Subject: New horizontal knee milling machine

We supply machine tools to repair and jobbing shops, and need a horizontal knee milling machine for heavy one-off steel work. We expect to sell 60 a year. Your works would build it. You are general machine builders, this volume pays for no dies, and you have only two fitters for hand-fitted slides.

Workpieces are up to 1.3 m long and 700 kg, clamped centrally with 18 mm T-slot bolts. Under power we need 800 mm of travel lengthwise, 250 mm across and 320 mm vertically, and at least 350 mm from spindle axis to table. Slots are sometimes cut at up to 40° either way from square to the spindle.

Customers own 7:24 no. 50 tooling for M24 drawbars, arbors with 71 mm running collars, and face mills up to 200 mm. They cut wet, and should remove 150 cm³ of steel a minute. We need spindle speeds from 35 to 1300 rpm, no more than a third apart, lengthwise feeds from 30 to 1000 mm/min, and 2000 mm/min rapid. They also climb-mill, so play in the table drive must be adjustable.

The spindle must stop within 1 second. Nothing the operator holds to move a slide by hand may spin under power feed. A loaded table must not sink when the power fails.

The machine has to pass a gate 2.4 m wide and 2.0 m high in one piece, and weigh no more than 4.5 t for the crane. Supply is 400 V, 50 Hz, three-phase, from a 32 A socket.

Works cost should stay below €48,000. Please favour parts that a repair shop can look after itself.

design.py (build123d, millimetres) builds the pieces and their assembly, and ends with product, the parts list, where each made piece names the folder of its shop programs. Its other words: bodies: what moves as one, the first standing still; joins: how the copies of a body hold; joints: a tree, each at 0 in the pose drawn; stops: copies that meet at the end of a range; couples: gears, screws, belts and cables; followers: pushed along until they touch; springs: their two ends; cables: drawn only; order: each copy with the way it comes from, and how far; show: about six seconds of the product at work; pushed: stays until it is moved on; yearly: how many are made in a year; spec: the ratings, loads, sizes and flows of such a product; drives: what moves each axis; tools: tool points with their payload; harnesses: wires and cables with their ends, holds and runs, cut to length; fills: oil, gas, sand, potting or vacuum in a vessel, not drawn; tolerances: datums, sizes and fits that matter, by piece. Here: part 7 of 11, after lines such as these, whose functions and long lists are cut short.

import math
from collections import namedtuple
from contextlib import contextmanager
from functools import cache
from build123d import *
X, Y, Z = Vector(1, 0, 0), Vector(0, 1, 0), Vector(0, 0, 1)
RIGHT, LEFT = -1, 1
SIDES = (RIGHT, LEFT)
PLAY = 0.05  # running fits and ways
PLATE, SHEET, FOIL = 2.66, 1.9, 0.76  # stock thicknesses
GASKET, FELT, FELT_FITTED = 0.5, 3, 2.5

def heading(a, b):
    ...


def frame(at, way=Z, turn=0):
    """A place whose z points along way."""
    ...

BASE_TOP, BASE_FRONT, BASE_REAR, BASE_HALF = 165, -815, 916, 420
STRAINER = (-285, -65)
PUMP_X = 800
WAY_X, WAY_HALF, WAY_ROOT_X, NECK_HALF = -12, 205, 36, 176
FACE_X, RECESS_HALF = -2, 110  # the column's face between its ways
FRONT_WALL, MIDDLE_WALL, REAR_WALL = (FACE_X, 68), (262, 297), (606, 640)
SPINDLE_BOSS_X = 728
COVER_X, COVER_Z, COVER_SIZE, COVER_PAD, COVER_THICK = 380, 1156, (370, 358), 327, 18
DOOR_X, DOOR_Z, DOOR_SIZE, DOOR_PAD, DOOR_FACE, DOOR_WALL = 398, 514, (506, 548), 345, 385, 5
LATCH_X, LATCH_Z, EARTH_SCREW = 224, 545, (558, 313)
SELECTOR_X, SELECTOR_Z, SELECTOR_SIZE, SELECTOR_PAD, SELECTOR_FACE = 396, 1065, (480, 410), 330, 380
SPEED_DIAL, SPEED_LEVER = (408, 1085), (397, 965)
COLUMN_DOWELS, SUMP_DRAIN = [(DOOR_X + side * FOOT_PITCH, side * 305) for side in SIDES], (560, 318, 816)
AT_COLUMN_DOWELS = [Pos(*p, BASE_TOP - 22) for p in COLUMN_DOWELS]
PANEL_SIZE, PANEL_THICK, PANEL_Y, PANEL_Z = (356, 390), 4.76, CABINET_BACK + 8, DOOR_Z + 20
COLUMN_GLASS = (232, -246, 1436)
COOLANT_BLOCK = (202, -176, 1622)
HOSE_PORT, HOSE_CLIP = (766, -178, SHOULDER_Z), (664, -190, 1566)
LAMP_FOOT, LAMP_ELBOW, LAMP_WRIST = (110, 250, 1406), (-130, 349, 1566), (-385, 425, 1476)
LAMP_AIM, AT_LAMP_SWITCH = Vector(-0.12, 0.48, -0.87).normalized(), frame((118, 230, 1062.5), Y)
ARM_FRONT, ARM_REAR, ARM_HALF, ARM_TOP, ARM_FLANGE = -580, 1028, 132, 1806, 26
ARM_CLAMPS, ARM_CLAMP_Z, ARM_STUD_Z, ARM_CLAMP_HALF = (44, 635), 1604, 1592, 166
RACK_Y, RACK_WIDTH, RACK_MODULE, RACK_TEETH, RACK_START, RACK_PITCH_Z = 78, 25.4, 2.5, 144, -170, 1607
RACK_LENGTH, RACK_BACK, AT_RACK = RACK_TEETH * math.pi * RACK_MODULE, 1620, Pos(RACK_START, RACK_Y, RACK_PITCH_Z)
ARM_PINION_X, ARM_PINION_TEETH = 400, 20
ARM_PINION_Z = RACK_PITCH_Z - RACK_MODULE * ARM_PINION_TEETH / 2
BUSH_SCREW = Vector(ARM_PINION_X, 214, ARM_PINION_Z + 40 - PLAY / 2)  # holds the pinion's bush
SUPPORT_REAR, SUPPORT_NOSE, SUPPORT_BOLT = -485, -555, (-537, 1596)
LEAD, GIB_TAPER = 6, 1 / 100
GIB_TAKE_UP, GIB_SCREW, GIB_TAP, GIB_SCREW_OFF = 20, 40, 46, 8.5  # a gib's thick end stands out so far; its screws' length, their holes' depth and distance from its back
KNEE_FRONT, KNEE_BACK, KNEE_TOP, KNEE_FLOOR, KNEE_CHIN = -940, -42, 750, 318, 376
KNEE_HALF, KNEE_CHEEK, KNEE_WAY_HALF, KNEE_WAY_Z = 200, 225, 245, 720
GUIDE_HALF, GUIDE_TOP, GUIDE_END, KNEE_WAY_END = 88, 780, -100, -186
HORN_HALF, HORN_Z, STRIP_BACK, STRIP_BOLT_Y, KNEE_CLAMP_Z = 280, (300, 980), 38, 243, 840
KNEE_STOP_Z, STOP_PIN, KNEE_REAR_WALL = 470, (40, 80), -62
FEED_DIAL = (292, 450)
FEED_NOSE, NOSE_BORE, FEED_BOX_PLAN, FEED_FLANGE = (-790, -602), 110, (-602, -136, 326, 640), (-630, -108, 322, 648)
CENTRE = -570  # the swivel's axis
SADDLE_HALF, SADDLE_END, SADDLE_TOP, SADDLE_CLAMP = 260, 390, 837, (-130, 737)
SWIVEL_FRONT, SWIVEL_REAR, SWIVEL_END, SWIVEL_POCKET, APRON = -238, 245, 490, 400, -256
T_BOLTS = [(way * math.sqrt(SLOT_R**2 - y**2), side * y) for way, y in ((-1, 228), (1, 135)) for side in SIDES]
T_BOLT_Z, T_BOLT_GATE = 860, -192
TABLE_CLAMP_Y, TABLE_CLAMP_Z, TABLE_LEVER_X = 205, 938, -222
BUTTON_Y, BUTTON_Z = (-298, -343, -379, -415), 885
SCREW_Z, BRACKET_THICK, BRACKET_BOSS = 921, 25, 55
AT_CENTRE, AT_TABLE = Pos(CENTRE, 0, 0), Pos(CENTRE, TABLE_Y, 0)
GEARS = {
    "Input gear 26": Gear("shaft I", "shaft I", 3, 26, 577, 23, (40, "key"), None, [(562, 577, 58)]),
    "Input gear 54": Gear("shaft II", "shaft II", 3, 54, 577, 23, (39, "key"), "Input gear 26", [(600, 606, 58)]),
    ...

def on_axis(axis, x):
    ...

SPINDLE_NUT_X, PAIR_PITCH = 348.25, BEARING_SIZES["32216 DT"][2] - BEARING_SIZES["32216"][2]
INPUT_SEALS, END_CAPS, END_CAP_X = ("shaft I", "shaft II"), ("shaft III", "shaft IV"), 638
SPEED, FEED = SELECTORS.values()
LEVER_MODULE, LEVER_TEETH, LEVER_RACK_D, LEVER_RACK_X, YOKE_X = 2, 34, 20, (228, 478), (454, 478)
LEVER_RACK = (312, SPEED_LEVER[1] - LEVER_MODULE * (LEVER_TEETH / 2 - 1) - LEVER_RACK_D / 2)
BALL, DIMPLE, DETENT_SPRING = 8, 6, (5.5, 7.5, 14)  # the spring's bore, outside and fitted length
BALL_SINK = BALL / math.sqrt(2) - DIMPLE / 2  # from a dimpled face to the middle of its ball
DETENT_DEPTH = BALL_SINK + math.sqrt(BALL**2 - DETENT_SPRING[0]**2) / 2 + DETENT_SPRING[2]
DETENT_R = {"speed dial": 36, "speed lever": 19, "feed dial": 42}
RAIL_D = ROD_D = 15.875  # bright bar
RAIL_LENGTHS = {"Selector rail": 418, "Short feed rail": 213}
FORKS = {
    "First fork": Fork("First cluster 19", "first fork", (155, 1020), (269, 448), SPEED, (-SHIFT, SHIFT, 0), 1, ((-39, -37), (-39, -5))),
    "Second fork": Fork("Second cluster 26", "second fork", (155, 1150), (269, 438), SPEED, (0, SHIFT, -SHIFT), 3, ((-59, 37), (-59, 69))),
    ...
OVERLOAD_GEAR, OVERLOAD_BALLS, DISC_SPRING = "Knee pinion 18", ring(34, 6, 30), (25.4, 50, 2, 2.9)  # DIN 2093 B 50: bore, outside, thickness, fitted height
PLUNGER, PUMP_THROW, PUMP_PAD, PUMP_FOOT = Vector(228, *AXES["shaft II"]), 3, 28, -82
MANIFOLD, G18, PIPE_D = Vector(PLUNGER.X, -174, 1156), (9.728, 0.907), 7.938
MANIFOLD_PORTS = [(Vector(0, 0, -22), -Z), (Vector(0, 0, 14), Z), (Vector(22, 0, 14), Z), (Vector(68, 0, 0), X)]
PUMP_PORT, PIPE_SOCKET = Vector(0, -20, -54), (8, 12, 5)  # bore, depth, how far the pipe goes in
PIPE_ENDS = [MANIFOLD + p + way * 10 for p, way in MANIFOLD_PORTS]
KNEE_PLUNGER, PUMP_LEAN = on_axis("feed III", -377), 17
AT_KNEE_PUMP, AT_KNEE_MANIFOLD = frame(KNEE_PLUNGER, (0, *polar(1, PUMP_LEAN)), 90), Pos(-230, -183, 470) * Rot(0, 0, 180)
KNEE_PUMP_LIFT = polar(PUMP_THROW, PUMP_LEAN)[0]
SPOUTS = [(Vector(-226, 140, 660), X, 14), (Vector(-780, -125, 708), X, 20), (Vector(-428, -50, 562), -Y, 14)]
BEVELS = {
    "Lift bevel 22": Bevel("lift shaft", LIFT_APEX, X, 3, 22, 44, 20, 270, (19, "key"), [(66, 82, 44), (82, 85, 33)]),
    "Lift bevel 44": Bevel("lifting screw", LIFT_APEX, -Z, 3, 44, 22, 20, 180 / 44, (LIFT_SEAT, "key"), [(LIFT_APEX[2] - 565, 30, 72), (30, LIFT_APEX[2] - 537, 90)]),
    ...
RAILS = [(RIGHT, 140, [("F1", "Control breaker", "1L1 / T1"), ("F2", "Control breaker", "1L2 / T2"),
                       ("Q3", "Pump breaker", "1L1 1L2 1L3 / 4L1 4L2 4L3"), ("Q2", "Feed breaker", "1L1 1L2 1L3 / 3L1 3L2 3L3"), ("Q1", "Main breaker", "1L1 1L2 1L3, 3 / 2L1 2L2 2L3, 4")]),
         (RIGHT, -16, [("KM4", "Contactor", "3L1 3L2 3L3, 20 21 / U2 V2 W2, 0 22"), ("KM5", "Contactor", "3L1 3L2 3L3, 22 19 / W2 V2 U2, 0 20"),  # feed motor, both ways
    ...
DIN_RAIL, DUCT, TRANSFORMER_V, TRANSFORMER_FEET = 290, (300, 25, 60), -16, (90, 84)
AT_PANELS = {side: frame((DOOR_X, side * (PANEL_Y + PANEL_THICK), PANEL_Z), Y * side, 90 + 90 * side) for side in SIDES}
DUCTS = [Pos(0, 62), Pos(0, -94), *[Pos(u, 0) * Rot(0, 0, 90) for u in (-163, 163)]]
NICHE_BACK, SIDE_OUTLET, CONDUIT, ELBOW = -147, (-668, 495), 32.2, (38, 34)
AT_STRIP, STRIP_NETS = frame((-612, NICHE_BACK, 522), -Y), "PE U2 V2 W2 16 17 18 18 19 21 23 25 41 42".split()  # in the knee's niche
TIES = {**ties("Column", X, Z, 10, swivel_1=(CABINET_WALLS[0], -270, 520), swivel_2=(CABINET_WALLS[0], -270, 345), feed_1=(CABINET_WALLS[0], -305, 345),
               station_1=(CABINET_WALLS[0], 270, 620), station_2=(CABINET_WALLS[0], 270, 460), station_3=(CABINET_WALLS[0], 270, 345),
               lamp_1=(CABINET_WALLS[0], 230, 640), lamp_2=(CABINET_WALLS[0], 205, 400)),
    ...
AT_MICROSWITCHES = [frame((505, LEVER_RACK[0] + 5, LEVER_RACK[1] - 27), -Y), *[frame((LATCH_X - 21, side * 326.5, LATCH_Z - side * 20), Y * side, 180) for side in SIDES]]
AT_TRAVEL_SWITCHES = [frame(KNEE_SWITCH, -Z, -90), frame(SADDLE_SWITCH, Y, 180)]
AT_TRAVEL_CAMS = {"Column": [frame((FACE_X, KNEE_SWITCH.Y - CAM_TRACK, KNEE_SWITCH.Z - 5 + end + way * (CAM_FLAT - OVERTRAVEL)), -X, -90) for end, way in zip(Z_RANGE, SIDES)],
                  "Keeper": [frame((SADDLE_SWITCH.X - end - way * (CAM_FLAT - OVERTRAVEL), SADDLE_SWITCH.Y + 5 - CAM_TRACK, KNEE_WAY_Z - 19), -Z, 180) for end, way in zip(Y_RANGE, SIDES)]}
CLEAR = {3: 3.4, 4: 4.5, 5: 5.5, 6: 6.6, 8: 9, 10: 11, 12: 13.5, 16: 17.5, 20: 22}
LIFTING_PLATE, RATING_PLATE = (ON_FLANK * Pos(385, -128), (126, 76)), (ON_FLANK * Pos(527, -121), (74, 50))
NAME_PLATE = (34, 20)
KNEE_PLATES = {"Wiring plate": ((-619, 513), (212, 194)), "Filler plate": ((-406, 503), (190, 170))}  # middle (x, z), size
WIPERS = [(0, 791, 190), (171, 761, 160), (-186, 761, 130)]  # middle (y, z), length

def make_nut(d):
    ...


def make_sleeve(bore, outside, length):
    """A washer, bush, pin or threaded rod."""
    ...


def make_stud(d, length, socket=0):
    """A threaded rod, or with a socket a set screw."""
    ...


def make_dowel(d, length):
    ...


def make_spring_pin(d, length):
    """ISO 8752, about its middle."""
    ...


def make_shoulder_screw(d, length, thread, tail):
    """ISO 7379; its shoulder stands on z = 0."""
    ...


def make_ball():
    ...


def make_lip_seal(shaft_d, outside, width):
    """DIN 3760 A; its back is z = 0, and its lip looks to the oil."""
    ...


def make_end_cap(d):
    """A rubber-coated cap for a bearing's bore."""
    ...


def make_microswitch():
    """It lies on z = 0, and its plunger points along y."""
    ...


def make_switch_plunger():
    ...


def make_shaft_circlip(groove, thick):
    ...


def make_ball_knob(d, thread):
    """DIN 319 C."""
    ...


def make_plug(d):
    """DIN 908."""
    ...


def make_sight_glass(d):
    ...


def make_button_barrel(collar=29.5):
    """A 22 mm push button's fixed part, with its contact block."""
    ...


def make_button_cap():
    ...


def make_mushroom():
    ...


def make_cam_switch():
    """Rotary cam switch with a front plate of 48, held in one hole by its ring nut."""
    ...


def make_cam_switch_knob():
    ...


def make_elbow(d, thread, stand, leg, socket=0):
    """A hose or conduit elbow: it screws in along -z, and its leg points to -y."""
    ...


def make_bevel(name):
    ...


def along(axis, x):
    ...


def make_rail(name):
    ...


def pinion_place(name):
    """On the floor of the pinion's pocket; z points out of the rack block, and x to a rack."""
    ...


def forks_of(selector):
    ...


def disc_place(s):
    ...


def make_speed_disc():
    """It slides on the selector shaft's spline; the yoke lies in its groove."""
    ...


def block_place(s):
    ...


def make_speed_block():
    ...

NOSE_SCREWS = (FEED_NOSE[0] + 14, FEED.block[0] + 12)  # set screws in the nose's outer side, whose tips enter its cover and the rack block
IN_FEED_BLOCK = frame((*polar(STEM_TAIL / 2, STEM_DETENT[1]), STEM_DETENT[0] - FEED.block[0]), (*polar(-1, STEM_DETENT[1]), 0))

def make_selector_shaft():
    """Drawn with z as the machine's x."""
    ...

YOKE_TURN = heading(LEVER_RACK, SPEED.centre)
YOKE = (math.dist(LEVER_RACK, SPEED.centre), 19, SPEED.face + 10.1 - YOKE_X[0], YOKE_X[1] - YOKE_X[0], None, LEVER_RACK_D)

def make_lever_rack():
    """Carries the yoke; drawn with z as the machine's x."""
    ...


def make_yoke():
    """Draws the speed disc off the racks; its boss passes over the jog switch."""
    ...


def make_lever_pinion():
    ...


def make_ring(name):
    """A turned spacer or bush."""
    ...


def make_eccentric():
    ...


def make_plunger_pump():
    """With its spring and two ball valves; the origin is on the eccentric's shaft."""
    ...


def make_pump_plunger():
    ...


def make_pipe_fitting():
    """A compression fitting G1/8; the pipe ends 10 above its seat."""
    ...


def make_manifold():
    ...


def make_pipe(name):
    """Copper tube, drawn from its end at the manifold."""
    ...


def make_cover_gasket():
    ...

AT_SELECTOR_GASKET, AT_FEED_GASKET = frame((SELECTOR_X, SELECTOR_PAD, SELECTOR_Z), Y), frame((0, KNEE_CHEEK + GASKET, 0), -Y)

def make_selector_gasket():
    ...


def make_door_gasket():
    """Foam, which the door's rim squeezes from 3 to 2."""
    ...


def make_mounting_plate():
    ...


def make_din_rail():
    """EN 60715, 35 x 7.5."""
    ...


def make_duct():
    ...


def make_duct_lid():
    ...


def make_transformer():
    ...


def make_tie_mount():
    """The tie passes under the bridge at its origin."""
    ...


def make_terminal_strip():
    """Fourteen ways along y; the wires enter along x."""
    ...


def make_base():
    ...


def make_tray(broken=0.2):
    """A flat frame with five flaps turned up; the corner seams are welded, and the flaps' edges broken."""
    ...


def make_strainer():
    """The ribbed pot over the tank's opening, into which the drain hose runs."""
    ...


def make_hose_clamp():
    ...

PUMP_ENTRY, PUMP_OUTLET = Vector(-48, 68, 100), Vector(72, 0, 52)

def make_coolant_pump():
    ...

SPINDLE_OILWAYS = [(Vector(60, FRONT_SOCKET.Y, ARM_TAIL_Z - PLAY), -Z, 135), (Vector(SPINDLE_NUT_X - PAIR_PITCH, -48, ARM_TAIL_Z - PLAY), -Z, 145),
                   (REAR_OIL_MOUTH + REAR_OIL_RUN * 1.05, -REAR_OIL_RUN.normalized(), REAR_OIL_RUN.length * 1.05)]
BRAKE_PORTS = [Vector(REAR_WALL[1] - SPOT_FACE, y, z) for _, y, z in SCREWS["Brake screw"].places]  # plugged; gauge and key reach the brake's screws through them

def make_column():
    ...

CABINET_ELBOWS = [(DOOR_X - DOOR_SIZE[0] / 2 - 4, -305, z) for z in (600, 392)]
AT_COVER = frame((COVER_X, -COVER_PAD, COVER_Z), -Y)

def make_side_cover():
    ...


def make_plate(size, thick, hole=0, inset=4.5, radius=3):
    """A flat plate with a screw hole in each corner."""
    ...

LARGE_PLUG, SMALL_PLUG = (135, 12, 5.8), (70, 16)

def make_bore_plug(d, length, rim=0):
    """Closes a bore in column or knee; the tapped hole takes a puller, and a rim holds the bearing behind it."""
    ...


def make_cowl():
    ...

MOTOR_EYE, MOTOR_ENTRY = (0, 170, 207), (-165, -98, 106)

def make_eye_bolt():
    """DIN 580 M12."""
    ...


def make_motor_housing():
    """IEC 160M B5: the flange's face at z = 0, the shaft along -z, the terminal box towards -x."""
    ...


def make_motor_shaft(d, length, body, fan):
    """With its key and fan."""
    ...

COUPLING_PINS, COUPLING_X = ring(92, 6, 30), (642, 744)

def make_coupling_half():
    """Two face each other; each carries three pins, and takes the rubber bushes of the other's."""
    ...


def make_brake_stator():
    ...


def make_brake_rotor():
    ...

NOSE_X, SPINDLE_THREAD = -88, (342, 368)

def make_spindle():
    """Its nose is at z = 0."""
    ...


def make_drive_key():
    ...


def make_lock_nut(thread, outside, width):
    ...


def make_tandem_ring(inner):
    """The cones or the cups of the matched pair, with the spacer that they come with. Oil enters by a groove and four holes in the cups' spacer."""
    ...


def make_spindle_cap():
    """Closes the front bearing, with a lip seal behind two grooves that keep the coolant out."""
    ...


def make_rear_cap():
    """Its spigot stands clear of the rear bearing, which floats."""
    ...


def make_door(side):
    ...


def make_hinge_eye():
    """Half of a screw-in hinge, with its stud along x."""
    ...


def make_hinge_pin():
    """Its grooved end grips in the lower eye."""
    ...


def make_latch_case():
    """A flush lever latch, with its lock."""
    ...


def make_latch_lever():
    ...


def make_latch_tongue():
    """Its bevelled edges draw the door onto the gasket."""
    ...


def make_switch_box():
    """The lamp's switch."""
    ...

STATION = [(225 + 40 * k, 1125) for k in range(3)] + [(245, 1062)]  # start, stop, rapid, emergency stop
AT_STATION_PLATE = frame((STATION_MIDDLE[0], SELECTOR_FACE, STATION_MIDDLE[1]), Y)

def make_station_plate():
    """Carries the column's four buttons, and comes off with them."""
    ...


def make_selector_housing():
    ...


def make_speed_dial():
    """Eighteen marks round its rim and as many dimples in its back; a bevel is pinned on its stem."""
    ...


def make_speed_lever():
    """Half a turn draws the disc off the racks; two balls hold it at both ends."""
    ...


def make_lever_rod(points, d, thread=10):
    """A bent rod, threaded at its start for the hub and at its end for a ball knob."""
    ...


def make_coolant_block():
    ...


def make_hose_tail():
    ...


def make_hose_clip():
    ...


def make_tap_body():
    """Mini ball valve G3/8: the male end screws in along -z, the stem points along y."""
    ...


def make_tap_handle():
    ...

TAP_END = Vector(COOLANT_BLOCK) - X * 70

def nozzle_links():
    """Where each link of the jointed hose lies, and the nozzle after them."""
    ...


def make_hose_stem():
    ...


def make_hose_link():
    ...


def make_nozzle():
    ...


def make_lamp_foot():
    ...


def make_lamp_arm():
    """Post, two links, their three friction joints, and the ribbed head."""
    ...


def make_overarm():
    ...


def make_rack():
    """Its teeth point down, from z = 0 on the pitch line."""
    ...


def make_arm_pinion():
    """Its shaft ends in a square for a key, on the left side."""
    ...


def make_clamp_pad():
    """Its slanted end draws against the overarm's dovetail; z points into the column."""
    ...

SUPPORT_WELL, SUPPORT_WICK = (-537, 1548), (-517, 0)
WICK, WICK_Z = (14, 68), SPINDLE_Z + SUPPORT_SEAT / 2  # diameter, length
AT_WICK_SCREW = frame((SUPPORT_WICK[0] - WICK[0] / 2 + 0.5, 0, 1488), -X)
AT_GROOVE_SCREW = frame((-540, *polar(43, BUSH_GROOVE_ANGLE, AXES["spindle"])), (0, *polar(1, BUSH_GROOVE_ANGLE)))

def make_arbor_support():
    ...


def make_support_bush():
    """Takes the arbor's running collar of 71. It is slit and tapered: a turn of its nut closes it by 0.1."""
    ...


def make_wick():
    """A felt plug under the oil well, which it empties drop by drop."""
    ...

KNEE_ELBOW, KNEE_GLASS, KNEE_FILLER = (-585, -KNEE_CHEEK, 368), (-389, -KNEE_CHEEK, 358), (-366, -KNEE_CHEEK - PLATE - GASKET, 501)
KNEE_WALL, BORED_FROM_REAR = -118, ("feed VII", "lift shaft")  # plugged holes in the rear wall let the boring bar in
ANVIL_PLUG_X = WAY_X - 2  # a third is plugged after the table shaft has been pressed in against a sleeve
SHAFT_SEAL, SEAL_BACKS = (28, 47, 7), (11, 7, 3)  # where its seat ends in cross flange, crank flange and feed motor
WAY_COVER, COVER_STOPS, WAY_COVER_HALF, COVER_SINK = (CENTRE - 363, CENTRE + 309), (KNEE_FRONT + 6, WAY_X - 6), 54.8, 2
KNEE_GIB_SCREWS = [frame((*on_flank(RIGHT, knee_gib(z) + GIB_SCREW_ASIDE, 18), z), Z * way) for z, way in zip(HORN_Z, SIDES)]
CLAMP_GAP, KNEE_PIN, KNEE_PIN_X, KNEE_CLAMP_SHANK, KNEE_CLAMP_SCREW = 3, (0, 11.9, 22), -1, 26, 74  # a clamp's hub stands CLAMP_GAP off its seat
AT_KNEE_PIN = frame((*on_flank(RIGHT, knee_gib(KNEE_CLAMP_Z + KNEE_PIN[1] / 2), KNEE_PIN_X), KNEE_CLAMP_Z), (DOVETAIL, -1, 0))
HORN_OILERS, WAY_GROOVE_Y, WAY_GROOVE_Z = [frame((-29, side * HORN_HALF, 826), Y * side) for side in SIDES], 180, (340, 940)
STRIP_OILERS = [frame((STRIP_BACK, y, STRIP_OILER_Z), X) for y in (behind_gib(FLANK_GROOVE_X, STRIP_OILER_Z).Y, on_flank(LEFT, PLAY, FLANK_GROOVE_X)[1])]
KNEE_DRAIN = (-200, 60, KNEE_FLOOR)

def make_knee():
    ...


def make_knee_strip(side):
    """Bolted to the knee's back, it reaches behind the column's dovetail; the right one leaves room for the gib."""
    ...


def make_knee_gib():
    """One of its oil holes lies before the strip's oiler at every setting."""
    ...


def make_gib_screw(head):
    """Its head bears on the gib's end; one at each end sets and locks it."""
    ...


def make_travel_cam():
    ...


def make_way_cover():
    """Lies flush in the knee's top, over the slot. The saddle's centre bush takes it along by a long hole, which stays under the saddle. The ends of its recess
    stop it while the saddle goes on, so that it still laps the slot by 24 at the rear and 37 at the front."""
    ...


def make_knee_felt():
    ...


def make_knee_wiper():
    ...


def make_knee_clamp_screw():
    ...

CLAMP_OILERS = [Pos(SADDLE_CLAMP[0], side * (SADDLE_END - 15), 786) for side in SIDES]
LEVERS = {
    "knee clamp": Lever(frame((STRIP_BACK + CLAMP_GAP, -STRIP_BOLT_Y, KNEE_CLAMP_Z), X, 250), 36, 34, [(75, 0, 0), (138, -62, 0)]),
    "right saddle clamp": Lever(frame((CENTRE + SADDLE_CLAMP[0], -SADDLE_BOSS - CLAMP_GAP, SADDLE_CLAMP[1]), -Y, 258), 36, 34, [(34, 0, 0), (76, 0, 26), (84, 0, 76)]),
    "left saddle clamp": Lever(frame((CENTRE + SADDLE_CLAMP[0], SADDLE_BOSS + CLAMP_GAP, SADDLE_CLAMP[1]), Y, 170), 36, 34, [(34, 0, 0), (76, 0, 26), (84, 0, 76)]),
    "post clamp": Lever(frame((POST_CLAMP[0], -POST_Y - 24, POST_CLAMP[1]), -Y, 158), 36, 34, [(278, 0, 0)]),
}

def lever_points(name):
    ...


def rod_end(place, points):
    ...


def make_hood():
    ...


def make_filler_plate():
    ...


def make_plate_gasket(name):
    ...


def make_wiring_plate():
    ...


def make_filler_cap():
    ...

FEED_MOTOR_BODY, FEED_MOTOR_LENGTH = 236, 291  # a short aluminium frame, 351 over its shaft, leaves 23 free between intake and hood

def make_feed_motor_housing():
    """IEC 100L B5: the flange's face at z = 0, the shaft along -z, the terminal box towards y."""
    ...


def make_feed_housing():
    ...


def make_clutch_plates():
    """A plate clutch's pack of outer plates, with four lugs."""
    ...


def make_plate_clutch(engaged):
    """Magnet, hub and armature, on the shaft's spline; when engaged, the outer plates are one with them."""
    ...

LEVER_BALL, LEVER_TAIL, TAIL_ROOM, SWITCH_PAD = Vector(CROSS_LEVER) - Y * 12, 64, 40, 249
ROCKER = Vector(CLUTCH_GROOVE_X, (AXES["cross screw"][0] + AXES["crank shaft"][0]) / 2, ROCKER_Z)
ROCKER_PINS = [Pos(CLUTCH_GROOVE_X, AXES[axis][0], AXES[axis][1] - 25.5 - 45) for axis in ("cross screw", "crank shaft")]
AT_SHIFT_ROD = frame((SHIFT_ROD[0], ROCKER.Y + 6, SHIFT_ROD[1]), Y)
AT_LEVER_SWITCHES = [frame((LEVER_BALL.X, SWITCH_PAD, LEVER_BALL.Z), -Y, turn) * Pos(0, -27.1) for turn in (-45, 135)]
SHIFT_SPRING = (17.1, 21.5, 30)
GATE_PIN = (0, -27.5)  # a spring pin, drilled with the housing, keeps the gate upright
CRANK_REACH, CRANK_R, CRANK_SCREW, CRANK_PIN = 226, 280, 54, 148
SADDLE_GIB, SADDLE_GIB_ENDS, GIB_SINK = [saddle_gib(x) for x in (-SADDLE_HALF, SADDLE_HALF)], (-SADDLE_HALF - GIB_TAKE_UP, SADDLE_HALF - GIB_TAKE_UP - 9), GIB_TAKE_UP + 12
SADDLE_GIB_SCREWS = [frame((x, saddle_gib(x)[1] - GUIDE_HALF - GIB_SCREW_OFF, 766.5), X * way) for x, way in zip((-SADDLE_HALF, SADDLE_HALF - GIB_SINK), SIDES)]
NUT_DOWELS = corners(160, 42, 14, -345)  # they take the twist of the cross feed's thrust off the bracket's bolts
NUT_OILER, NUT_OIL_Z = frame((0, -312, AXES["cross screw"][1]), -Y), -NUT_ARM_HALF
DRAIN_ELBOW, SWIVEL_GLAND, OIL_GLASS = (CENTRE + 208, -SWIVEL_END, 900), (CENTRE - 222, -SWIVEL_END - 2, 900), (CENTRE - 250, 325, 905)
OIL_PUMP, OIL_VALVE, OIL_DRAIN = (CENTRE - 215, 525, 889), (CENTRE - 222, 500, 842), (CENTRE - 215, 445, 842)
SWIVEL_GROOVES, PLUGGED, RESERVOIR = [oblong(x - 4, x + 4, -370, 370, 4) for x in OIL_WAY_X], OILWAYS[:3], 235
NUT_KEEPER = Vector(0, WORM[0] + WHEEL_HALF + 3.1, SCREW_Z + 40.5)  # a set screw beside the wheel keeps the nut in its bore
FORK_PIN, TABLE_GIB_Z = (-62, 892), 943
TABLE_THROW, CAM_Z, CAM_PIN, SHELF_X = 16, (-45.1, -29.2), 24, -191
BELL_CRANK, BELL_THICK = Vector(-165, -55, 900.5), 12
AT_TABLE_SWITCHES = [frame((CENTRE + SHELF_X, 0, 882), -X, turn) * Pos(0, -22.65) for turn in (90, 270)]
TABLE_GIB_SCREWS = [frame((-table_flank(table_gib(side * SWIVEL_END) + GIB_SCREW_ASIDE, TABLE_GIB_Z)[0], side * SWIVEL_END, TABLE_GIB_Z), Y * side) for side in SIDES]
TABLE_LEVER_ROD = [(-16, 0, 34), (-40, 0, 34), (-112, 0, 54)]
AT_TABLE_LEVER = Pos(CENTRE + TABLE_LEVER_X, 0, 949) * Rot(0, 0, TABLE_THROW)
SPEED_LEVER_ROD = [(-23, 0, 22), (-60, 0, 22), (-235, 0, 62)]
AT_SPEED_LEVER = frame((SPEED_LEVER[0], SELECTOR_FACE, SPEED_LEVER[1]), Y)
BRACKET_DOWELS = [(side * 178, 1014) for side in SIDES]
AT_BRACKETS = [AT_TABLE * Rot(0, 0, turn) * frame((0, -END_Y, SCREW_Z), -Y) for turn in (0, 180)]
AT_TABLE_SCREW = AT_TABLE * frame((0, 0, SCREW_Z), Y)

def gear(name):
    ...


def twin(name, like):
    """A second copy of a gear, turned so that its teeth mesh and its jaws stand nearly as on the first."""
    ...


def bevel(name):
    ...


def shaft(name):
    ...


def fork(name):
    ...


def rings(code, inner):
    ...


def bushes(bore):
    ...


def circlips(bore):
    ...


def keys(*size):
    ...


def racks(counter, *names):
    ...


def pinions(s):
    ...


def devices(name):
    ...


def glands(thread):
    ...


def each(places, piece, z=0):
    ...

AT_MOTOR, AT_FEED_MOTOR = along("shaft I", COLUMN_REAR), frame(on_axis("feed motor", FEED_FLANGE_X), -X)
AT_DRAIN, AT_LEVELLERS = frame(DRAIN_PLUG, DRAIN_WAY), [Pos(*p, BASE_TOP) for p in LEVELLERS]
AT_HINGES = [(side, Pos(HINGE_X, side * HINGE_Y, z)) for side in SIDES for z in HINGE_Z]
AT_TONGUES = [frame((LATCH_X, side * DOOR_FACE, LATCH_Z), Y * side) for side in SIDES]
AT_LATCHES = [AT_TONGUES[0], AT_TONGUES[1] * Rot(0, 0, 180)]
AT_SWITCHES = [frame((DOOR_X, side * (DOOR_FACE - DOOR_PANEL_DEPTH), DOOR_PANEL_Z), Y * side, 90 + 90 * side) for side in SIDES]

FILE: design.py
AT_EARTH_NUTS = [frame((EARTH_SCREW[0], side * (DOOR_FACE - DOOR_WALL), EARTH_SCREW[1]), -Y * side) for side in SIDES]
AT_STATION = [frame((x, SELECTOR_FACE + SHEET, z), Y) for x, z in STATION]
AT_APRON_BUTTONS = [frame((CENTRE + APRON - SHEET, y, BUTTON_Z), -X) for y in BUTTON_Y]
AT_SPEED_DIAL, AT_FEED_DIAL = frame((SPEED_DIAL[0], SELECTOR_FACE, SPEED_DIAL[1]), Y), frame((FEED_NOSE[0], *FEED_DIAL), -X)
AT_DETENTS = [*[at * Pos(0, -r) for at, r in zip((AT_SPEED_DIAL, AT_SPEED_LEVER, AT_FEED_DIAL), DETENT_R.values())],
              AT_SPEED_LEVER * Pos(0, DETENT_R["speed lever"]), block_place(FEED) * IN_FEED_BLOCK]  # two balls hold the lever with 1.7 N m, three times its own weight
AT_RAILS = [*[frame((SELECTOR_X - RAIL_LENGTHS["Selector rail"] / 2, *FORKS[name].rail), X) for name in forks_of(SPEED)], frame((-557, *FORKS["Fourth fork"].rail), X)]
AT_SELECTOR_BEVELS = [frame(BEVELS["Selector bevel"].apex, way) for way in (Y, -X)]
AT_YOKE = frame((YOKE_X[0], *LEVER_RACK), X, YOKE_TURN)
AT_SPRING_PINS = [at * frame((0, 0, z), Y) for at, z in (*[(at, 29) for at in AT_SELECTOR_BEVELS], (disc_place(FEED), 13), (AT_YOKE, YOKE[3] / 2))]
AT_OVERLOAD = along("feed VII", GEARS[OVERLOAD_GEAR].start)
PRESSURE_RING = -BALL_SINK - BALL / 2 - 6
AT_FITTINGS = [at for pump, manifold in ((Pos(PLUNGER), Pos(MANIFOLD)), (AT_KNEE_PUMP, AT_KNEE_MANIFOLD)) for at in (pump * frame(PUMP_PORT, -Y), *[manifold * frame(*mouth) for mouth in MANIFOLD_PORTS])]
AT_FITTINGS += [frame(mouth, way) for mouth, way, _ in SPOUTS]
AT_DUCTS = [AT_PANELS[side] * at for side in SIDES for at in DUCTS]
AT_TAILS = [frame(Vector(COOLANT_BLOCK) + X * 22, X), frame(PUMP_OUTLET + (PUMP_X, 0, BASE_TOP), Z)]
AT_TAP = frame(Vector(COOLANT_BLOCK) - X * 22, -X, 90)
AT_COUPLINGS = [frame(on_axis("shaft I", x), way) for x, way in zip(COUPLING_X, (X, -X))]
AT_COUPLING_PINS = [at * Pos(p) for at in AT_COUPLINGS for p in COUPLING_PINS[::2]]
AT_ARM_PINION = frame((ARM_PINION_X, RACK_Y + 14.8, ARM_PINION_Z), -Y)
AT_ARM_NUTS = [frame((x, ARM_CLAMP_HALF, ARM_STUD_Z), Y) for x in ARM_CLAMPS]
AT_SUPPORT_NUTS = [frame((SUPPORT_BOLT[0], side * ARM_HALF, SUPPORT_BOLT[1]), Y * side) for side in SIDES]
AT_SMALL_GLASSES = [frame((SUPPORT_REAR, 0, SUPPORT_WELL[1] - 6), X), frame(OIL_GLASS, -X)]
AT_NAME_PLATES = [AT_COVER * Pos(0, 32, COVER_THICK), frame(Vector(KNEE_FILLER) - Z * 38, -Y), AT_SWITCHES[0] * Pos(0, 42), AT_SWITCHES[1] * Pos(0, 42), AT_DRAIN * Pos(0, 36)]
AT_CLUTCHES = [along("feed VI", -544), frame(on_axis("feed VI", -268), -X)]  # rapid, feed
AT_ELBOWS = [*[frame(p, -X, turn) for p, turn in zip(CABINET_ELBOWS, (210, 185))], frame(KNEE_ELBOW, -Y, -35)]
AT_CROSS_LEVER, AT_GLASSES = frame(LEVER_BALL, Y), [frame(at, -Y) for at in (COLUMN_GLASS, KNEE_GLASS)]
AT_CROSS, AT_CRANK, AT_SHAFT_COVER = (frame(on_axis(axis, KNEE_FRONT), -X) for axis in ("cross screw", "crank shaft", "table shaft"))
AT_SHAFT_SEALS = [at * frame((0, 0, back), -Z) for at, back in zip((AT_CROSS, AT_CRANK, AT_FEED_MOTOR), SEAL_BACKS)]
AT_KNEE_PLATES, AT_KNEE_WIPERS = [frame((x, -KNEE_CHEEK, z), -Y) for (x, z), _ in KNEE_PLATES.values()], [Pos(WAY_X, side * 185, HORN_Z[1]) for side in SIDES]
AT_DIALS = [AT_CROSS * Pos(0, 0, 46.5), AT_CRANK * Pos(0, 0, 24.5), AT_TABLE_SCREW * Pos(0, 0, 985.5)]
AT_CROSS_WHEEL, AT_CRANK_HUB, AT_TABLE_WHEEL = AT_CROSS * Pos(0, 0, 78), AT_CRANK * Pos(0, 0, 62), AT_TABLE_SCREW * Pos(0, 0, 1018)
AT_SET_SCREWS = [*[at * frame((0, 26 - PLAY / 2, 24.5), Y) for at in AT_DIALS], *[frame((x, FEED_DIAL[0] + NOSE_BORE / 2 + 7, FEED_DIAL[1]), Y) for x in NOSE_SCREWS],
                 AT_CRANK_HUB * frame((0, 21.3, CRANK_SCREW), Y), *[AT_CENTRE * frame(mouth, -way) for mouth, way, _ in PLUGGED], AT_CENTRE * Pos(NUT_KEEPER), Pos(BUSH_SCREW),
                 *[Pos(mouth - Z) for mouth, *_ in SPINDLE_OILWAYS[:2]], AT_WICK_SCREW * Pos(0, 0, 12), *[AT_GROOVE_SCREW * Pos(0, 0, z) for z in (12, 24)]]
CROSS_WHEEL, TABLE_WHEEL = (46, 42), (74, 70)  # length of the hub, middle of the rim
AT_HAND_DRIVES = [AT_CROSS_WHEEL, AT_TABLE_WHEEL, AT_CRANK_HUB]
AT_LINK_PINS = [Pos(ROCKER - Z * 26), *ROCKER_PINS, AT_CENTRE * Pos(BELL_CRANK - Z * 33), AT_TABLE_LEVER * Pos(CAM_PIN, 0, CAM_Z[1] - 45)]
AT_SPRING_PINS += [AT_TABLE_LEVER * frame((0, 0, sum(CAM_Z) / 2), Y), AT_CRANK_HUB * frame((0, 0, CRANK_PIN), X)]

AT_MICROSWITCHES += AT_LEVER_SWITCHES + AT_TABLE_SWITCHES + AT_TRAVEL_SWITCHES
PLUNGED = (0, 1, 1, 0, 0, 1.5, 0, 0, 0)  # how far each is pressed
AT_SADDLE_LEVERS = [LEVERS[name].place for name in ("right saddle clamp", "left saddle clamp")]
AT_WIPERS = [[frame((CENTRE + way * (SADDLE_HALF + FELT_FITTED), y, z), X * way, 90 - 90 * way) for way in SIDES] for y, z, _ in WIPERS]
AT_GIB_SCREWS = [at * Pos(0, 0, out) for at, out in zip([*KNEE_GIB_SCREWS, *[AT_CENTRE * at for at in SADDLE_GIB_SCREWS + TABLE_GIB_SCREWS]],
                                                        (0, GIB_TAKE_UP, GIB_TAKE_UP, SADDLE_GIB_ENDS[1] - SADDLE_HALF + GIB_SINK, 0, GIB_TAKE_UP))]
AT_OILERS = [*HORN_OILERS, *STRIP_OILERS, *[AT_CENTRE * at for at in (NUT_OILER, *CLAMP_OILERS)]]
AT_NUT_DOWELS = [AT_CENTRE * Pos(*p, KNEE_WAY_Z - 24) for p in NUT_DOWELS]
AT_SWIVEL_SCREWS = [frame((CENTRE + x, y, T_BOLT_Z), X * x) for x, y in T_BOLTS]
AT_TABLE_CLAMPS = [frame((CENTRE + SWIVEL_FRONT - GIB_TAPER * y, y, TABLE_CLAMP_Z), -X) for y in (-TABLE_CLAMP_Y, TABLE_CLAMP_Y)]
AT_TABLE_FORK = frame((CENTRE + FORK_PIN[0], -152, FORK_PIN[1]), Y, -heading(FORK_PIN, (0, SCREW_Z)))
AT_SHIFT_SPRINGS = [at * Pos(0, 0, -back - SHIFT_SPRING[2]) for at, back in ((AT_SHIFT_ROD, 12), (AT_TABLE_FORK, 0))]
AT_KNOBS = [*[rod_end(lever.place, lever_points(name)) for name, lever in LEVERS.items()], rod_end(AT_SPEED_LEVER, SPEED_LEVER_ROD), rod_end(AT_TABLE_LEVER, TABLE_LEVER_ROD), AT_CROSS_LEVER * Pos(0, 0, 176)]

if __name__ == "__main__":
    *links, tip = nozzle_links()
    assembly = Compound(children=[
        make_base(),  # Base-1
        Pos(0, 0, BASE_TOP) * make_tray(),  # Chip tray-1
        Pos(*STRAINER, BASE_TOP) * make_strainer(),  # Strainer-1
        Pos(PUMP_X, 0, BASE_TOP) * make_coolant_pump(),  # Coolant pump-1
        *each(AT_TAILS, make_hose_clamp(), 17),  # Hose clamp
        *each(AT_LEVELLERS, make_stud(16, 200), 45),  # Levelling screw
        *each(AT_LEVELLERS + AT_ARM_NUTS + AT_SUPPORT_NUTS, make_sleeve(17, 30, 3)),  # Washer M16
        *each(AT_LEVELLERS + AT_ARM_NUTS + AT_SUPPORT_NUTS, make_nut(16), 3),  # Nut M16
        *each([AT_DRAIN, AT_COVER * Pos(0, 0, COVER_THICK)], make_plug(30)),  # Plug M30
        make_column(),  # Column-1
        frame((FACE_X + 18, 0, KNEE_STOP_Z), -X) * make_dowel(*STOP_PIN),  # Dowel 40-1
        AT_COVER * make_cover_gasket(),  # Cover gasket-1
        AT_COVER * make_side_cover(),  # Side cover-1
        LIFTING_PLATE[0] * make_plate(LIFTING_PLATE[1], FOIL, CLEAR[4]),  # Lifting plate-1
        RATING_PLATE[0] * make_plate(RATING_PLATE[1], FOIL, CLEAR[4]),  # Rating plate-1
        *each(AT_NAME_PLATES, make_plate(NAME_PLATE, FOIL, radius=1)),  # Name plate
        *each(AT_GLASSES, make_sight_glass(30)),  # Large sight glass
        *each(AT_GLASSES, make_sleeve(0, 27, 3), 4),  # Large pane
        along("shaft IV", FACE_X) * make_bore_plug(*LARGE_PLUG),  # Large bore plug-1
        *each([along("shaft III", FACE_X), *[frame(on_axis(axis, KNEE_WALL), -X) for axis in BORED_FROM_REAR], frame(on_axis("table shaft", ANVIL_PLUG_X), -X)], make_bore_plug(*SMALL_PLUG)),  # Small bore plug
        make_cowl(),  # Rear cowl-1
        AT_MOTOR * make_motor_housing(),  # Main motor housing-1
        AT_MOTOR * frame(MOTOR_EYE, Y) * make_eye_bolt(),  # Eye bolt-1
        AT_MOTOR * make_motor_shaft(42, 110, 375, 250),  # Main motor shaft-1
        *each(AT_COUPLINGS, make_coupling_half()),  # Coupling half
        *each([*[at * Pos(0, 0, 30) for at in AT_COUPLING_PINS], *[at * Pos(x, z - SCREW_Z, -20) for at in AT_BRACKETS for x, z in BRACKET_DOWELS], *AT_LINK_PINS, *AT_COLUMN_DOWELS, *AT_NUT_DOWELS], make_dowel(12, 45)),  # Dowel 12
        *each(AT_COUPLING_PINS, make_sleeve(11.6, 22, 20), 54),  # Coupling bush
        along("shaft I", MIDDLE_WALL[1]) * make_brake_stator(),  # Brake stator-1
        along("shaft I", 329) * make_brake_rotor(),  # Brake rotor-1
        along("spindle", NOSE_X) * make_spindle(),  # Spindle-1
        *each([along("spindle", NOSE_X - 12.5) * Pos(side * 49.5, 0) for side in SIDES], make_drive_key()),  # Drive key
        along("spindle", SPINDLE_NUT_X) * make_lock_nut(80, 105, 18),  # Spindle nut-1
        along("spindle", FACE_X) * make_spindle_cap(),  # Spindle cap-1
        along("spindle", SPINDLE_BOSS_X) * make_rear_cap(),  # Rear cap-1
        along("spindle", FACE_X - 9) * make_lip_seal(128.57, 150, 13),  # Nose seal-1
        frame(on_axis("spindle", SPINDLE_BOSS_X + 3.5), -X) * make_lip_seal(45, 62, 8),  # Tail seal-1
        *each([frame(on_axis(axis, REAR_WALL[1]), -X) for axis in INPUT_SEALS], make_lip_seal(50, 90, 10)),  # Input seal
        *each([along(axis, END_CAP_X) for axis in END_CAPS], make_end_cap(100)),  # End cap
        *each([frame(at, X) for at in (PLUNGER, KNEE_PLUNGER)], make_eccentric()),  # Pump eccentric
        *each([Pos(PLUNGER), AT_KNEE_PUMP], make_plunger_pump()),  # Plunger pump
        *each([Pos(PLUNGER), AT_KNEE_PUMP * Pos(0, 0, KNEE_PUMP_LIFT)], make_pump_plunger()),  # Pump plunger
        *each([Pos(MANIFOLD), AT_KNEE_MANIFOLD], make_manifold()),  # Oil manifold
        *each(AT_FITTINGS, make_pipe_fitting()),  # Pipe fitting
        Pos(PIPE_ENDS[0]) * make_pipe("Delivery pipe"),  # Delivery pipe-1
        Pos(PIPE_ENDS[1]) * make_pipe("Glass pipe"),  # Glass pipe-1
        Pos(PIPE_ENDS[2]) * make_pipe("Front oil pipe"),  # Front oil pipe-1
        Pos(PIPE_ENDS[3]) * make_pipe("Rear oil pipe"),  # Rear oil pipe-1
        shaft("Shaft I"),  # Shaft I-1
        shaft("Shaft II"),  # Shaft II-1
        shaft("Shaft III"),  # Shaft III-1
        shaft("Shaft IV"),  # Shaft IV-1
        shaft("Feed stud"),  # Feed stud-1
        shaft("Feed shaft III"),  # Feed shaft III-1
        shaft("Feed shaft IV"),  # Feed shaft IV-1
        shaft("Feed shaft V"),  # Feed shaft V-1
        shaft("Feed shaft VI"),  # Feed shaft VI-1
        shaft("Feed shaft VII"),  # Feed shaft VII-1
        shaft("Crank shaft"),  # Crank shaft-1
        shaft("Table shaft"),  # Table shaft-1
        shaft("Cross screw"),  # Cross screw-1
        shaft("Lift shaft"),  # Lift shaft-1
        gear("Input gear 26"),  # Input gear 26-1
        gear("Input gear 54"),  # Input gear 54-1
        gear("First cluster 16"),  # First cluster 16-1
        gear("First cluster 22"),  # First cluster 22-1
        gear("First cluster 19"),  # First cluster 19-1
        gear("Fixed gear 39"),  # Fixed gear 39-1
        gear("Fixed gear 33"),  # Fixed gear 33-1
        gear("Fixed gear 18"),  # Fixed gear 18-1
        gear("Fixed gear 28"),  # Fixed gear 28-1
        gear("Fixed gear 36"),  # Fixed gear 36-1
        gear("Second cluster 26"),  # Second cluster 26-1
        gear("Second cluster 47"),  # Second cluster 47-1
        gear("Second cluster 37"),  # Second cluster 37-1
        gear("Range cluster 15"),  # Range cluster 15-1
        gear("Range cluster 81"),  # Range cluster 81-1
        gear("Spindle gear 57"),  # Spindle gear 57-1
        gear("Spindle gear 39"),  # Spindle gear 39-1
        gear("Feed pinion 26"),  # Feed pinion 26-1
        gear("Reduction gear 44"),  # Reduction gear 44-1
        gear("Reduction gear 24"),  # Reduction gear 24-1
        gear("Reduction gear 64"),  # Reduction gear 64-1
        gear("Feed cluster 18"),  # Feed cluster 18-1
        gear("Feed cluster 36"),  # Feed cluster 36-1
        gear("Feed cluster 27"),  # Feed cluster 27-1
        gear("Feed gear 36"),  # Feed gear 36-1
        gear("Feed gear 18"),  # Feed gear 18-1
        gear("Feed gear 27"),  # Feed gear 27-1
        gear("Feed gear 21"),  # Feed gear 21-1
        twin("Feed driver 18", "Feed gear 18"),  # Feed gear 18-2
        gear("Feed gear 24"),  # Feed gear 24-1
        gear("Feed cluster 37"),  # Feed cluster 37-1
        gear("Feed cluster 40"),  # Feed cluster 40-1
        gear("Feed cluster 34"),  # Feed cluster 34-1
        gear("Clutch pinion 13"),  # Clutch pinion 13-1
        gear("Back gear 45"),  # Back gear 45-1
        gear("Back gear 18"),  # Back gear 18-1
        gear("Sliding gear 40"),  # Sliding gear 40-1
        gear("Wide gear 40"),  # Wide gear 40-1
        gear("Rapid idler 57"),  # Rapid idler 57-1
        gear("Rapid gear 43"),  # Rapid gear 43-1
        gear("Output gear 28"),  # Output gear 28-1
        gear("Output gear 35"),  # Output gear 35-1
        gear("Knee pinion 18"),  # Knee pinion 18-1
        gear("Lift clutch gear 33"),  # Clutch gear 33-1
        gear("Table gear 37"),  # Table gear 37-1
        twin("Cross clutch gear 33", "Lift clutch gear 33"),  # Clutch gear 33-2
        gear("Lift gear 22"),  # Lift gear 22-1
        gear("Lift gear 33"),  # Lift gear 33-1
        bevel("Lift bevel 22"),  # Lift bevel 22-1
        bevel("Lift bevel 44"),  # Lift bevel 44-1
        bevel("Sliding bevel 18"),  # Sliding bevel 18-1
        bevel("Centre bevel 16"),  # Centre bevel 16-1
        bevel("Centre bevel 18"),  # Centre bevel 18-1
        bevel("Table bevel 18"),  # Table bevel 18-1
        fork("First fork"),  # First fork-1
        fork("Second fork"),  # Second fork-1
        fork("Range fork"),  # Range fork-1
        fork("Third fork"),  # Third fork-1
        fork("Fourth fork"),  # Fourth fork-1
        fork("Back gear fork"),  # Back gear fork-1
        *rings("6203", True),  # Inner ring 6203
        *rings("6203", False),  # Outer ring 6203
        *rings("6204", True),  # Inner ring 6204
        *rings("6204", False),  # Outer ring 6204
        *rings("6205", True),  # Inner ring 6205
        *rings("6205", False),  # Outer ring 6205
        *rings("6206", True),  # Inner ring 6206
        *rings("6206", False),  # Outer ring 6206
        *rings("6207", True),  # Inner ring 6207
        *rings("6207", False),  # Outer ring 6207
        *rings("6210", True),  # Inner ring 6210
        *rings("6210", False),  # Outer ring 6210
        *rings("6306", True),  # Inner ring 6306
        *rings("6306", False),  # Outer ring 6306
        *rings("6309", True),  # Inner ring 6309
        *rings("6309", False),  # Outer ring 6309
        *rings("6407", True),  # Inner ring 6407
        *rings("6407", False),  # Outer ring 6407
        *rings("22312", True),  # Inner ring 22312
        *rings("22312", False),  # Outer ring 22312
        *rings("32208", True),  # Inner ring 32208
        *rings("32208", False),  # Outer ring 32208
        frame(on_axis("spindle", SPINDLE_NUT_X), -X) * make_tandem_ring(True),  # Inner ring 32216 DT-1
        frame(on_axis("spindle", SPINDLE_NUT_X), -X) * make_tandem_ring(False),  # Outer ring 32216 DT-1
        *rings("32220", True),  # Inner ring 32220
        *rings("32220", False),  # Outer ring 32220
        *rings("51306", True),  # Inner ring 51306
        *rings("51306", False),  # Outer ring 51306
        *bushes(17),  # Gear bush 17
        *bushes(20),  # Gear bush 20
        *bushes(21),  # Gear bush 21
        *bushes(25),  # Gear bush 25
        *bushes(36),  # Gear bush 36
        *circlips(47),  # Circlip 47
        *circlips(52),  # Circlip 52
        *circlips(72),  # Circlip 72
        *circlips(90),  # Circlip 90
        *circlips(100),  # Circlip 100
        *circlips(140),  # Circlip 140
        *keys(5, 3, 20),  # Key 5x3x20
        *keys(6, 6, 14),  # Key 6x6x14
        *keys(6, 6, 20),  # Key 6x6x20
        *keys(8, 5, 20),  # Key 8x5x20
        *keys(10, 8, 20),  # Key 10x8x20
        *keys(12, 8, 25),  # Key 12x8x25
        *keys(22, 14, 70),  # Key 22x14x70
        *each(AT_RAILS, make_rail("Selector rail")),  # Selector rail
        make_selector_housing(),  # Selector housing-1
        AT_STATION_PLATE * make_station_plate(),  # Station plate-1
        AT_SPEED_DIAL * make_speed_dial(),  # Speed dial-1
        AT_SPEED_LEVER * make_speed_lever(),  # Speed lever hub-1
        AT_SPEED_LEVER * make_lever_rod(SPEED_LEVER_ROD, ROD_D),  # Speed lever rod-1
        AT_SELECTOR_GASKET * make_selector_gasket(),  # Selector gasket-1
        AT_SPEED_LEVER * Pos(0, 0, -76.2) * make_lever_pinion(),  # Lever pinion-1
        frame((0, *LEVER_RACK), X, 90) * make_lever_rack(),  # Lever rack-1
        AT_YOKE * make_yoke(),  # Disc yoke-1
        frame((0, *SPEED.centre), X) * make_selector_shaft(),  # Selector shaft-1
        *each([frame((SPEED.block[0] - 1.15, *SPEED.centre), X), AT_SPEED_LEVER * Pos(0, 0, -77.35)], make_shaft_circlip(13.4, 1)),  # Selector circlip
        *each(AT_SELECTOR_BEVELS, make_bevel("Selector bevel")),  # Selector bevel
        *each([*AT_SPRING_PINS, AT_CROSS_LEVER * Pos(*GATE_PIN, 15)], make_spring_pin(4, 26)),  # Spring pin
        disc_place(SPEED) * make_speed_disc(),  # Speed disc-1
        block_place(SPEED) * make_speed_block(),  # Speed rack block-1
        *racks(0, "First fork", "Second fork"),  # Speed rack
        *racks(1, *forks_of(SPEED)),  # Speed counter rack
        *racks(0, "Range fork"),  # Range rack
        *pinions(SPEED),  # Speed pinion
        *each(map(pinion_place, forks_of(SPEED)), make_shoulder_screw(*SPEED.axle)),  # Speed pinion screw
        *each(AT_DETENTS + [AT_OVERLOAD * Pos(p) for p in OVERLOAD_BALLS], make_ball(), -BALL_SINK),  # Detent ball
        *each(AT_DETENTS, make_sleeve(*DETENT_SPRING), -DETENT_DEPTH),  # Detent spring
        *each(AT_MICROSWITCHES, make_microswitch()),  # Microswitch
        *each([at * Pos(0, -pressed) for at, pressed in zip(AT_MICROSWITCHES, PLUNGED)], make_switch_plunger()),  # Switch plunger
        *each(AT_KNOBS, make_ball_knob(40, 10)),  # Ball knob
        *each(AT_STATION[:3] + AT_APRON_BUTTONS[1:], make_button_barrel()),  # Button barrel
        *each([AT_STATION[3], AT_APRON_BUTTONS[0]], make_button_barrel(44)),  # Stop barrel
        *each([at * Pos(0, 0, -SHEET) for at in AT_STATION + AT_APRON_BUTTONS], make_sleeve(22, 28, 6), -6),  # Button nut
        *each([AT_STATION[0], AT_APRON_BUTTONS[2]], make_button_cap()),  # Start button
        *each([AT_STATION[1], AT_APRON_BUTTONS[1]], make_button_cap()),  # Stop button
        *each([AT_STATION[2], AT_APRON_BUTTONS[3]], make_button_cap()),  # Rapid button
        *each([AT_STATION[3], AT_APRON_BUTTONS[0]], make_mushroom()),  # Emergency stop
        Pos(DOOR_X, -DOOR_PAD, DOOR_Z) * make_door(RIGHT),  # Right door-1
        Pos(DOOR_X, DOOR_PAD, DOOR_Z) * make_door(LEFT),  # Left door-1
        *each([at * Pos(0, 0, -34) * Rot(0, 0, -90 * side) for side, at in AT_HINGES] + [at * Rot(0, 0, 180) for _, at in AT_HINGES], make_hinge_eye()),  # Hinge eye
        *each([at for _, at in AT_HINGES], make_hinge_pin()),  # Hinge pin
        *each(AT_LATCHES, make_latch_case()),  # Latch case
        *each(AT_LATCHES, make_latch_lever()),  # Latch lever
        *each(AT_TONGUES, make_latch_tongue()),  # Latch tongue
        *each(AT_SWITCHES, make_cam_switch()),  # Cam switch
        *each(AT_SWITCHES, make_cam_switch_knob()),  # Cam switch knob
        *each(AT_SWITCHES, make_sleeve(40, 48, 6), -DOOR_WALL - 6),  # Cam switch nut
        *each(AT_PANELS.values(), make_mounting_plate(), -PANEL_THICK),  # Mounting plate
        *each([AT_PANELS[side] * Pos(0, v) for side, v, _ in RAILS], make_din_rail()),  # DIN rail
        *each(AT_DUCTS, make_duct()),  # Duct
        *each(AT_DUCTS, make_duct_lid()),  # Duct lid
        *devices("Main breaker"),  # Main breaker
        *devices("Feed breaker"),  # Feed breaker
        *devices("Pump breaker"),  # Pump breaker
        *devices("Control breaker"),  # Control breaker
        *devices("Contactor"),  # Contactor
        *devices("Relay"),  # Relay
        *devices("Timer"),  # Timer
        *devices("Rectifier"),  # Rectifier
        *devices("Terminal"),  # Terminal
        *devices("Earth terminal"),  # Earth terminal
        *devices("End stop"),  # End stop
        AT_PANELS[LEFT] * Pos(0, TRANSFORMER_V) * make_transformer(),  # Transformer-1
        *glands(25),  # Cable gland M25
        *glands(16),  # Cable gland M16
        *each([tie.place for tie in TIES.values()], make_tie_mount()),  # Tie mount
        *each([frame((DOOR_X, side * DOOR_PAD, DOOR_Z), Y * side) for side in SIDES], make_door_gasket()),  # Door gasket
        *each(AT_ELBOWS, make_elbow(34, 32, *ELBOW, CONDUIT)),  # Conduit elbow
        AT_LAMP_SWITCH * make_switch_box(),  # Lamp switch-1
        Pos(COOLANT_BLOCK) * make_coolant_block(),  # Coolant block-1
        *each(AT_TAILS, make_hose_tail()),  # Hose tail
        Pos(HOSE_CLIP) * Rot(0, -heading((0, 0), (12, 16)), 0) * make_hose_clip(),  # Hose clip-1
        AT_TAP * make_tap_body(),  # Coolant tap-1
        AT_TAP * make_tap_handle(),  # Coolant tap handle-1
        frame(TAP_END, -X) * make_hose_stem(),  # Hose stem-1
        *each(links, make_hose_link()),  # Hose link
        tip * make_nozzle(),  # Nozzle-1
        Pos(LAMP_FOOT) * make_lamp_foot(),  # Lamp foot-1
        Pos(LAMP_FOOT) * make_lamp_arm(),  # Lamp arm-1
        frame(LAMP_WRIST, LAMP_AIM) * Pos(0, 0, 150) * make_sleeve(0, 110, 3),  # Lamp glass-1
        make_overarm(),  # Overarm-1
        AT_RACK * make_rack(),  # Overarm rack-1
        AT_ARM_PINION * make_arm_pinion(),  # Overarm pinion-1
        AT_ARM_PINION * Pos(0, 0, -135.2) * make_ring("Pinion bush"),  # Pinion bush-1
        *each([frame((x, -126, ARM_CLAMP_Z), Y) for x in ARM_CLAMPS], make_clamp_pad()),  # Clamp pad
        *each(AT_ARM_NUTS, make_stud(16, 355), 24),  # Clamp stud
        make_arbor_support(),  # Arbor support-1
        AT_SUPPORT_NUTS[0] * Pos(0, 0, 20) * make_stud(16, 305),  # Support stud-1
        along("spindle", SUPPORT_NOSE) * make_support_bush(),  # Support bush-1
        along("spindle", SUPPORT_REAR) * make_lock_nut(90, 112, 14),  # Support nut-1
        Pos(*SUPPORT_WICK, WICK_Z) * make_wick(),  # Wick-1
        *each([*[frame((SUPPORT_WELL[0], side * (ARM_HALF - 3), SUPPORT_WELL[1]), Y * side) for side in SIDES], frame(OIL_DRAIN, -Z), frame(SUMP_DRAIN, Y), frame(KNEE_DRAIN, -Z), *[frame(p, X) for p in BRAKE_PORTS]], make_plug(16)),  # Plug M16
        *each(AT_SMALL_GLASSES, make_sight_glass(20)),  # Small sight glass
        *each(AT_SMALL_GLASSES, make_sleeve(0, 17, 3), 4),  # Small pane
        make_knee(),  # Knee-1
        make_knee_strip(RIGHT),  # Right knee strip-1
        make_knee_strip(LEFT),  # Left knee strip-1
        Pos(0, 0, HORN_Z[0]) * make_knee_gib(),  # Knee gib-1
        *each(AT_GIB_SCREWS, make_gib_screw(10)),  # Gib screw
        *each(AT_KNEE_WIPERS, make_knee_felt()),  # Knee felt
        *each(AT_KNEE_WIPERS, make_knee_wiper()),  # Knee wiper
        LEVERS["knee clamp"].place * make_lever_rod(lever_points("knee clamp"), ROD_D),  # Knee clamp rod-1
        LEVERS["knee clamp"].place * make_knee_clamp_screw(),  # Knee clamp screw-1

        AT_KNEE_PIN * make_sleeve(*KNEE_PIN),  # Knee clamp pin-1
        make_hood(),  # Motor hood-1
        frame((KNEE_FRONT - 3, 0, 425), -X) * make_plate((100, 158), FOIL, CLEAR[4]),  # Hood plate-1
        AT_KNEE_PLATES[0] * make_plate_gasket("Wiring plate"),  # Wiring gasket-1
        AT_KNEE_PLATES[1] * make_plate_gasket("Filler plate"),  # Filler gasket-1
        AT_KNEE_PLATES[0] * Pos(0, 0, GASKET) * make_wiring_plate(),  # Wiring plate-1
        AT_KNEE_PLATES[1] * Pos(0, 0, GASKET) * make_filler_plate(),  # Filler plate-1
        AT_STRIP * make_terminal_strip(),  # Terminal strip-1
        Pos(0, 0, GUIDE_TOP - COVER_SINK) * make_way_cover(),  # Way cover-1
        *each([at for places in AT_TRAVEL_CAMS.values() for at in places], make_travel_cam()),  # Travel cam
        *each(AT_SHAFT_SEALS, make_lip_seal(*SHAFT_SEAL)),  # Shaft seal
        frame(KNEE_FILLER, -Y) * make_filler_cap(),  # Filler cap-1
        AT_FEED_MOTOR * make_feed_motor_housing(),  # Feed motor housing-1
        AT_FEED_MOTOR * make_motor_shaft(28, 60, FEED_MOTOR_BODY, 160),  # Feed motor shaft-1
        make_feed_housing(),  # Feed housing-1
        frame((-601, *FORKS["Third fork"].rail), X) * make_rail("Short feed rail"),  # Short feed rail-1
        AT_CLUTCHES[0] * make_plate_clutch(False),  # Rapid clutch-1
        AT_CLUTCHES[0] * make_clutch_plates(),  # Rapid clutch plates-1
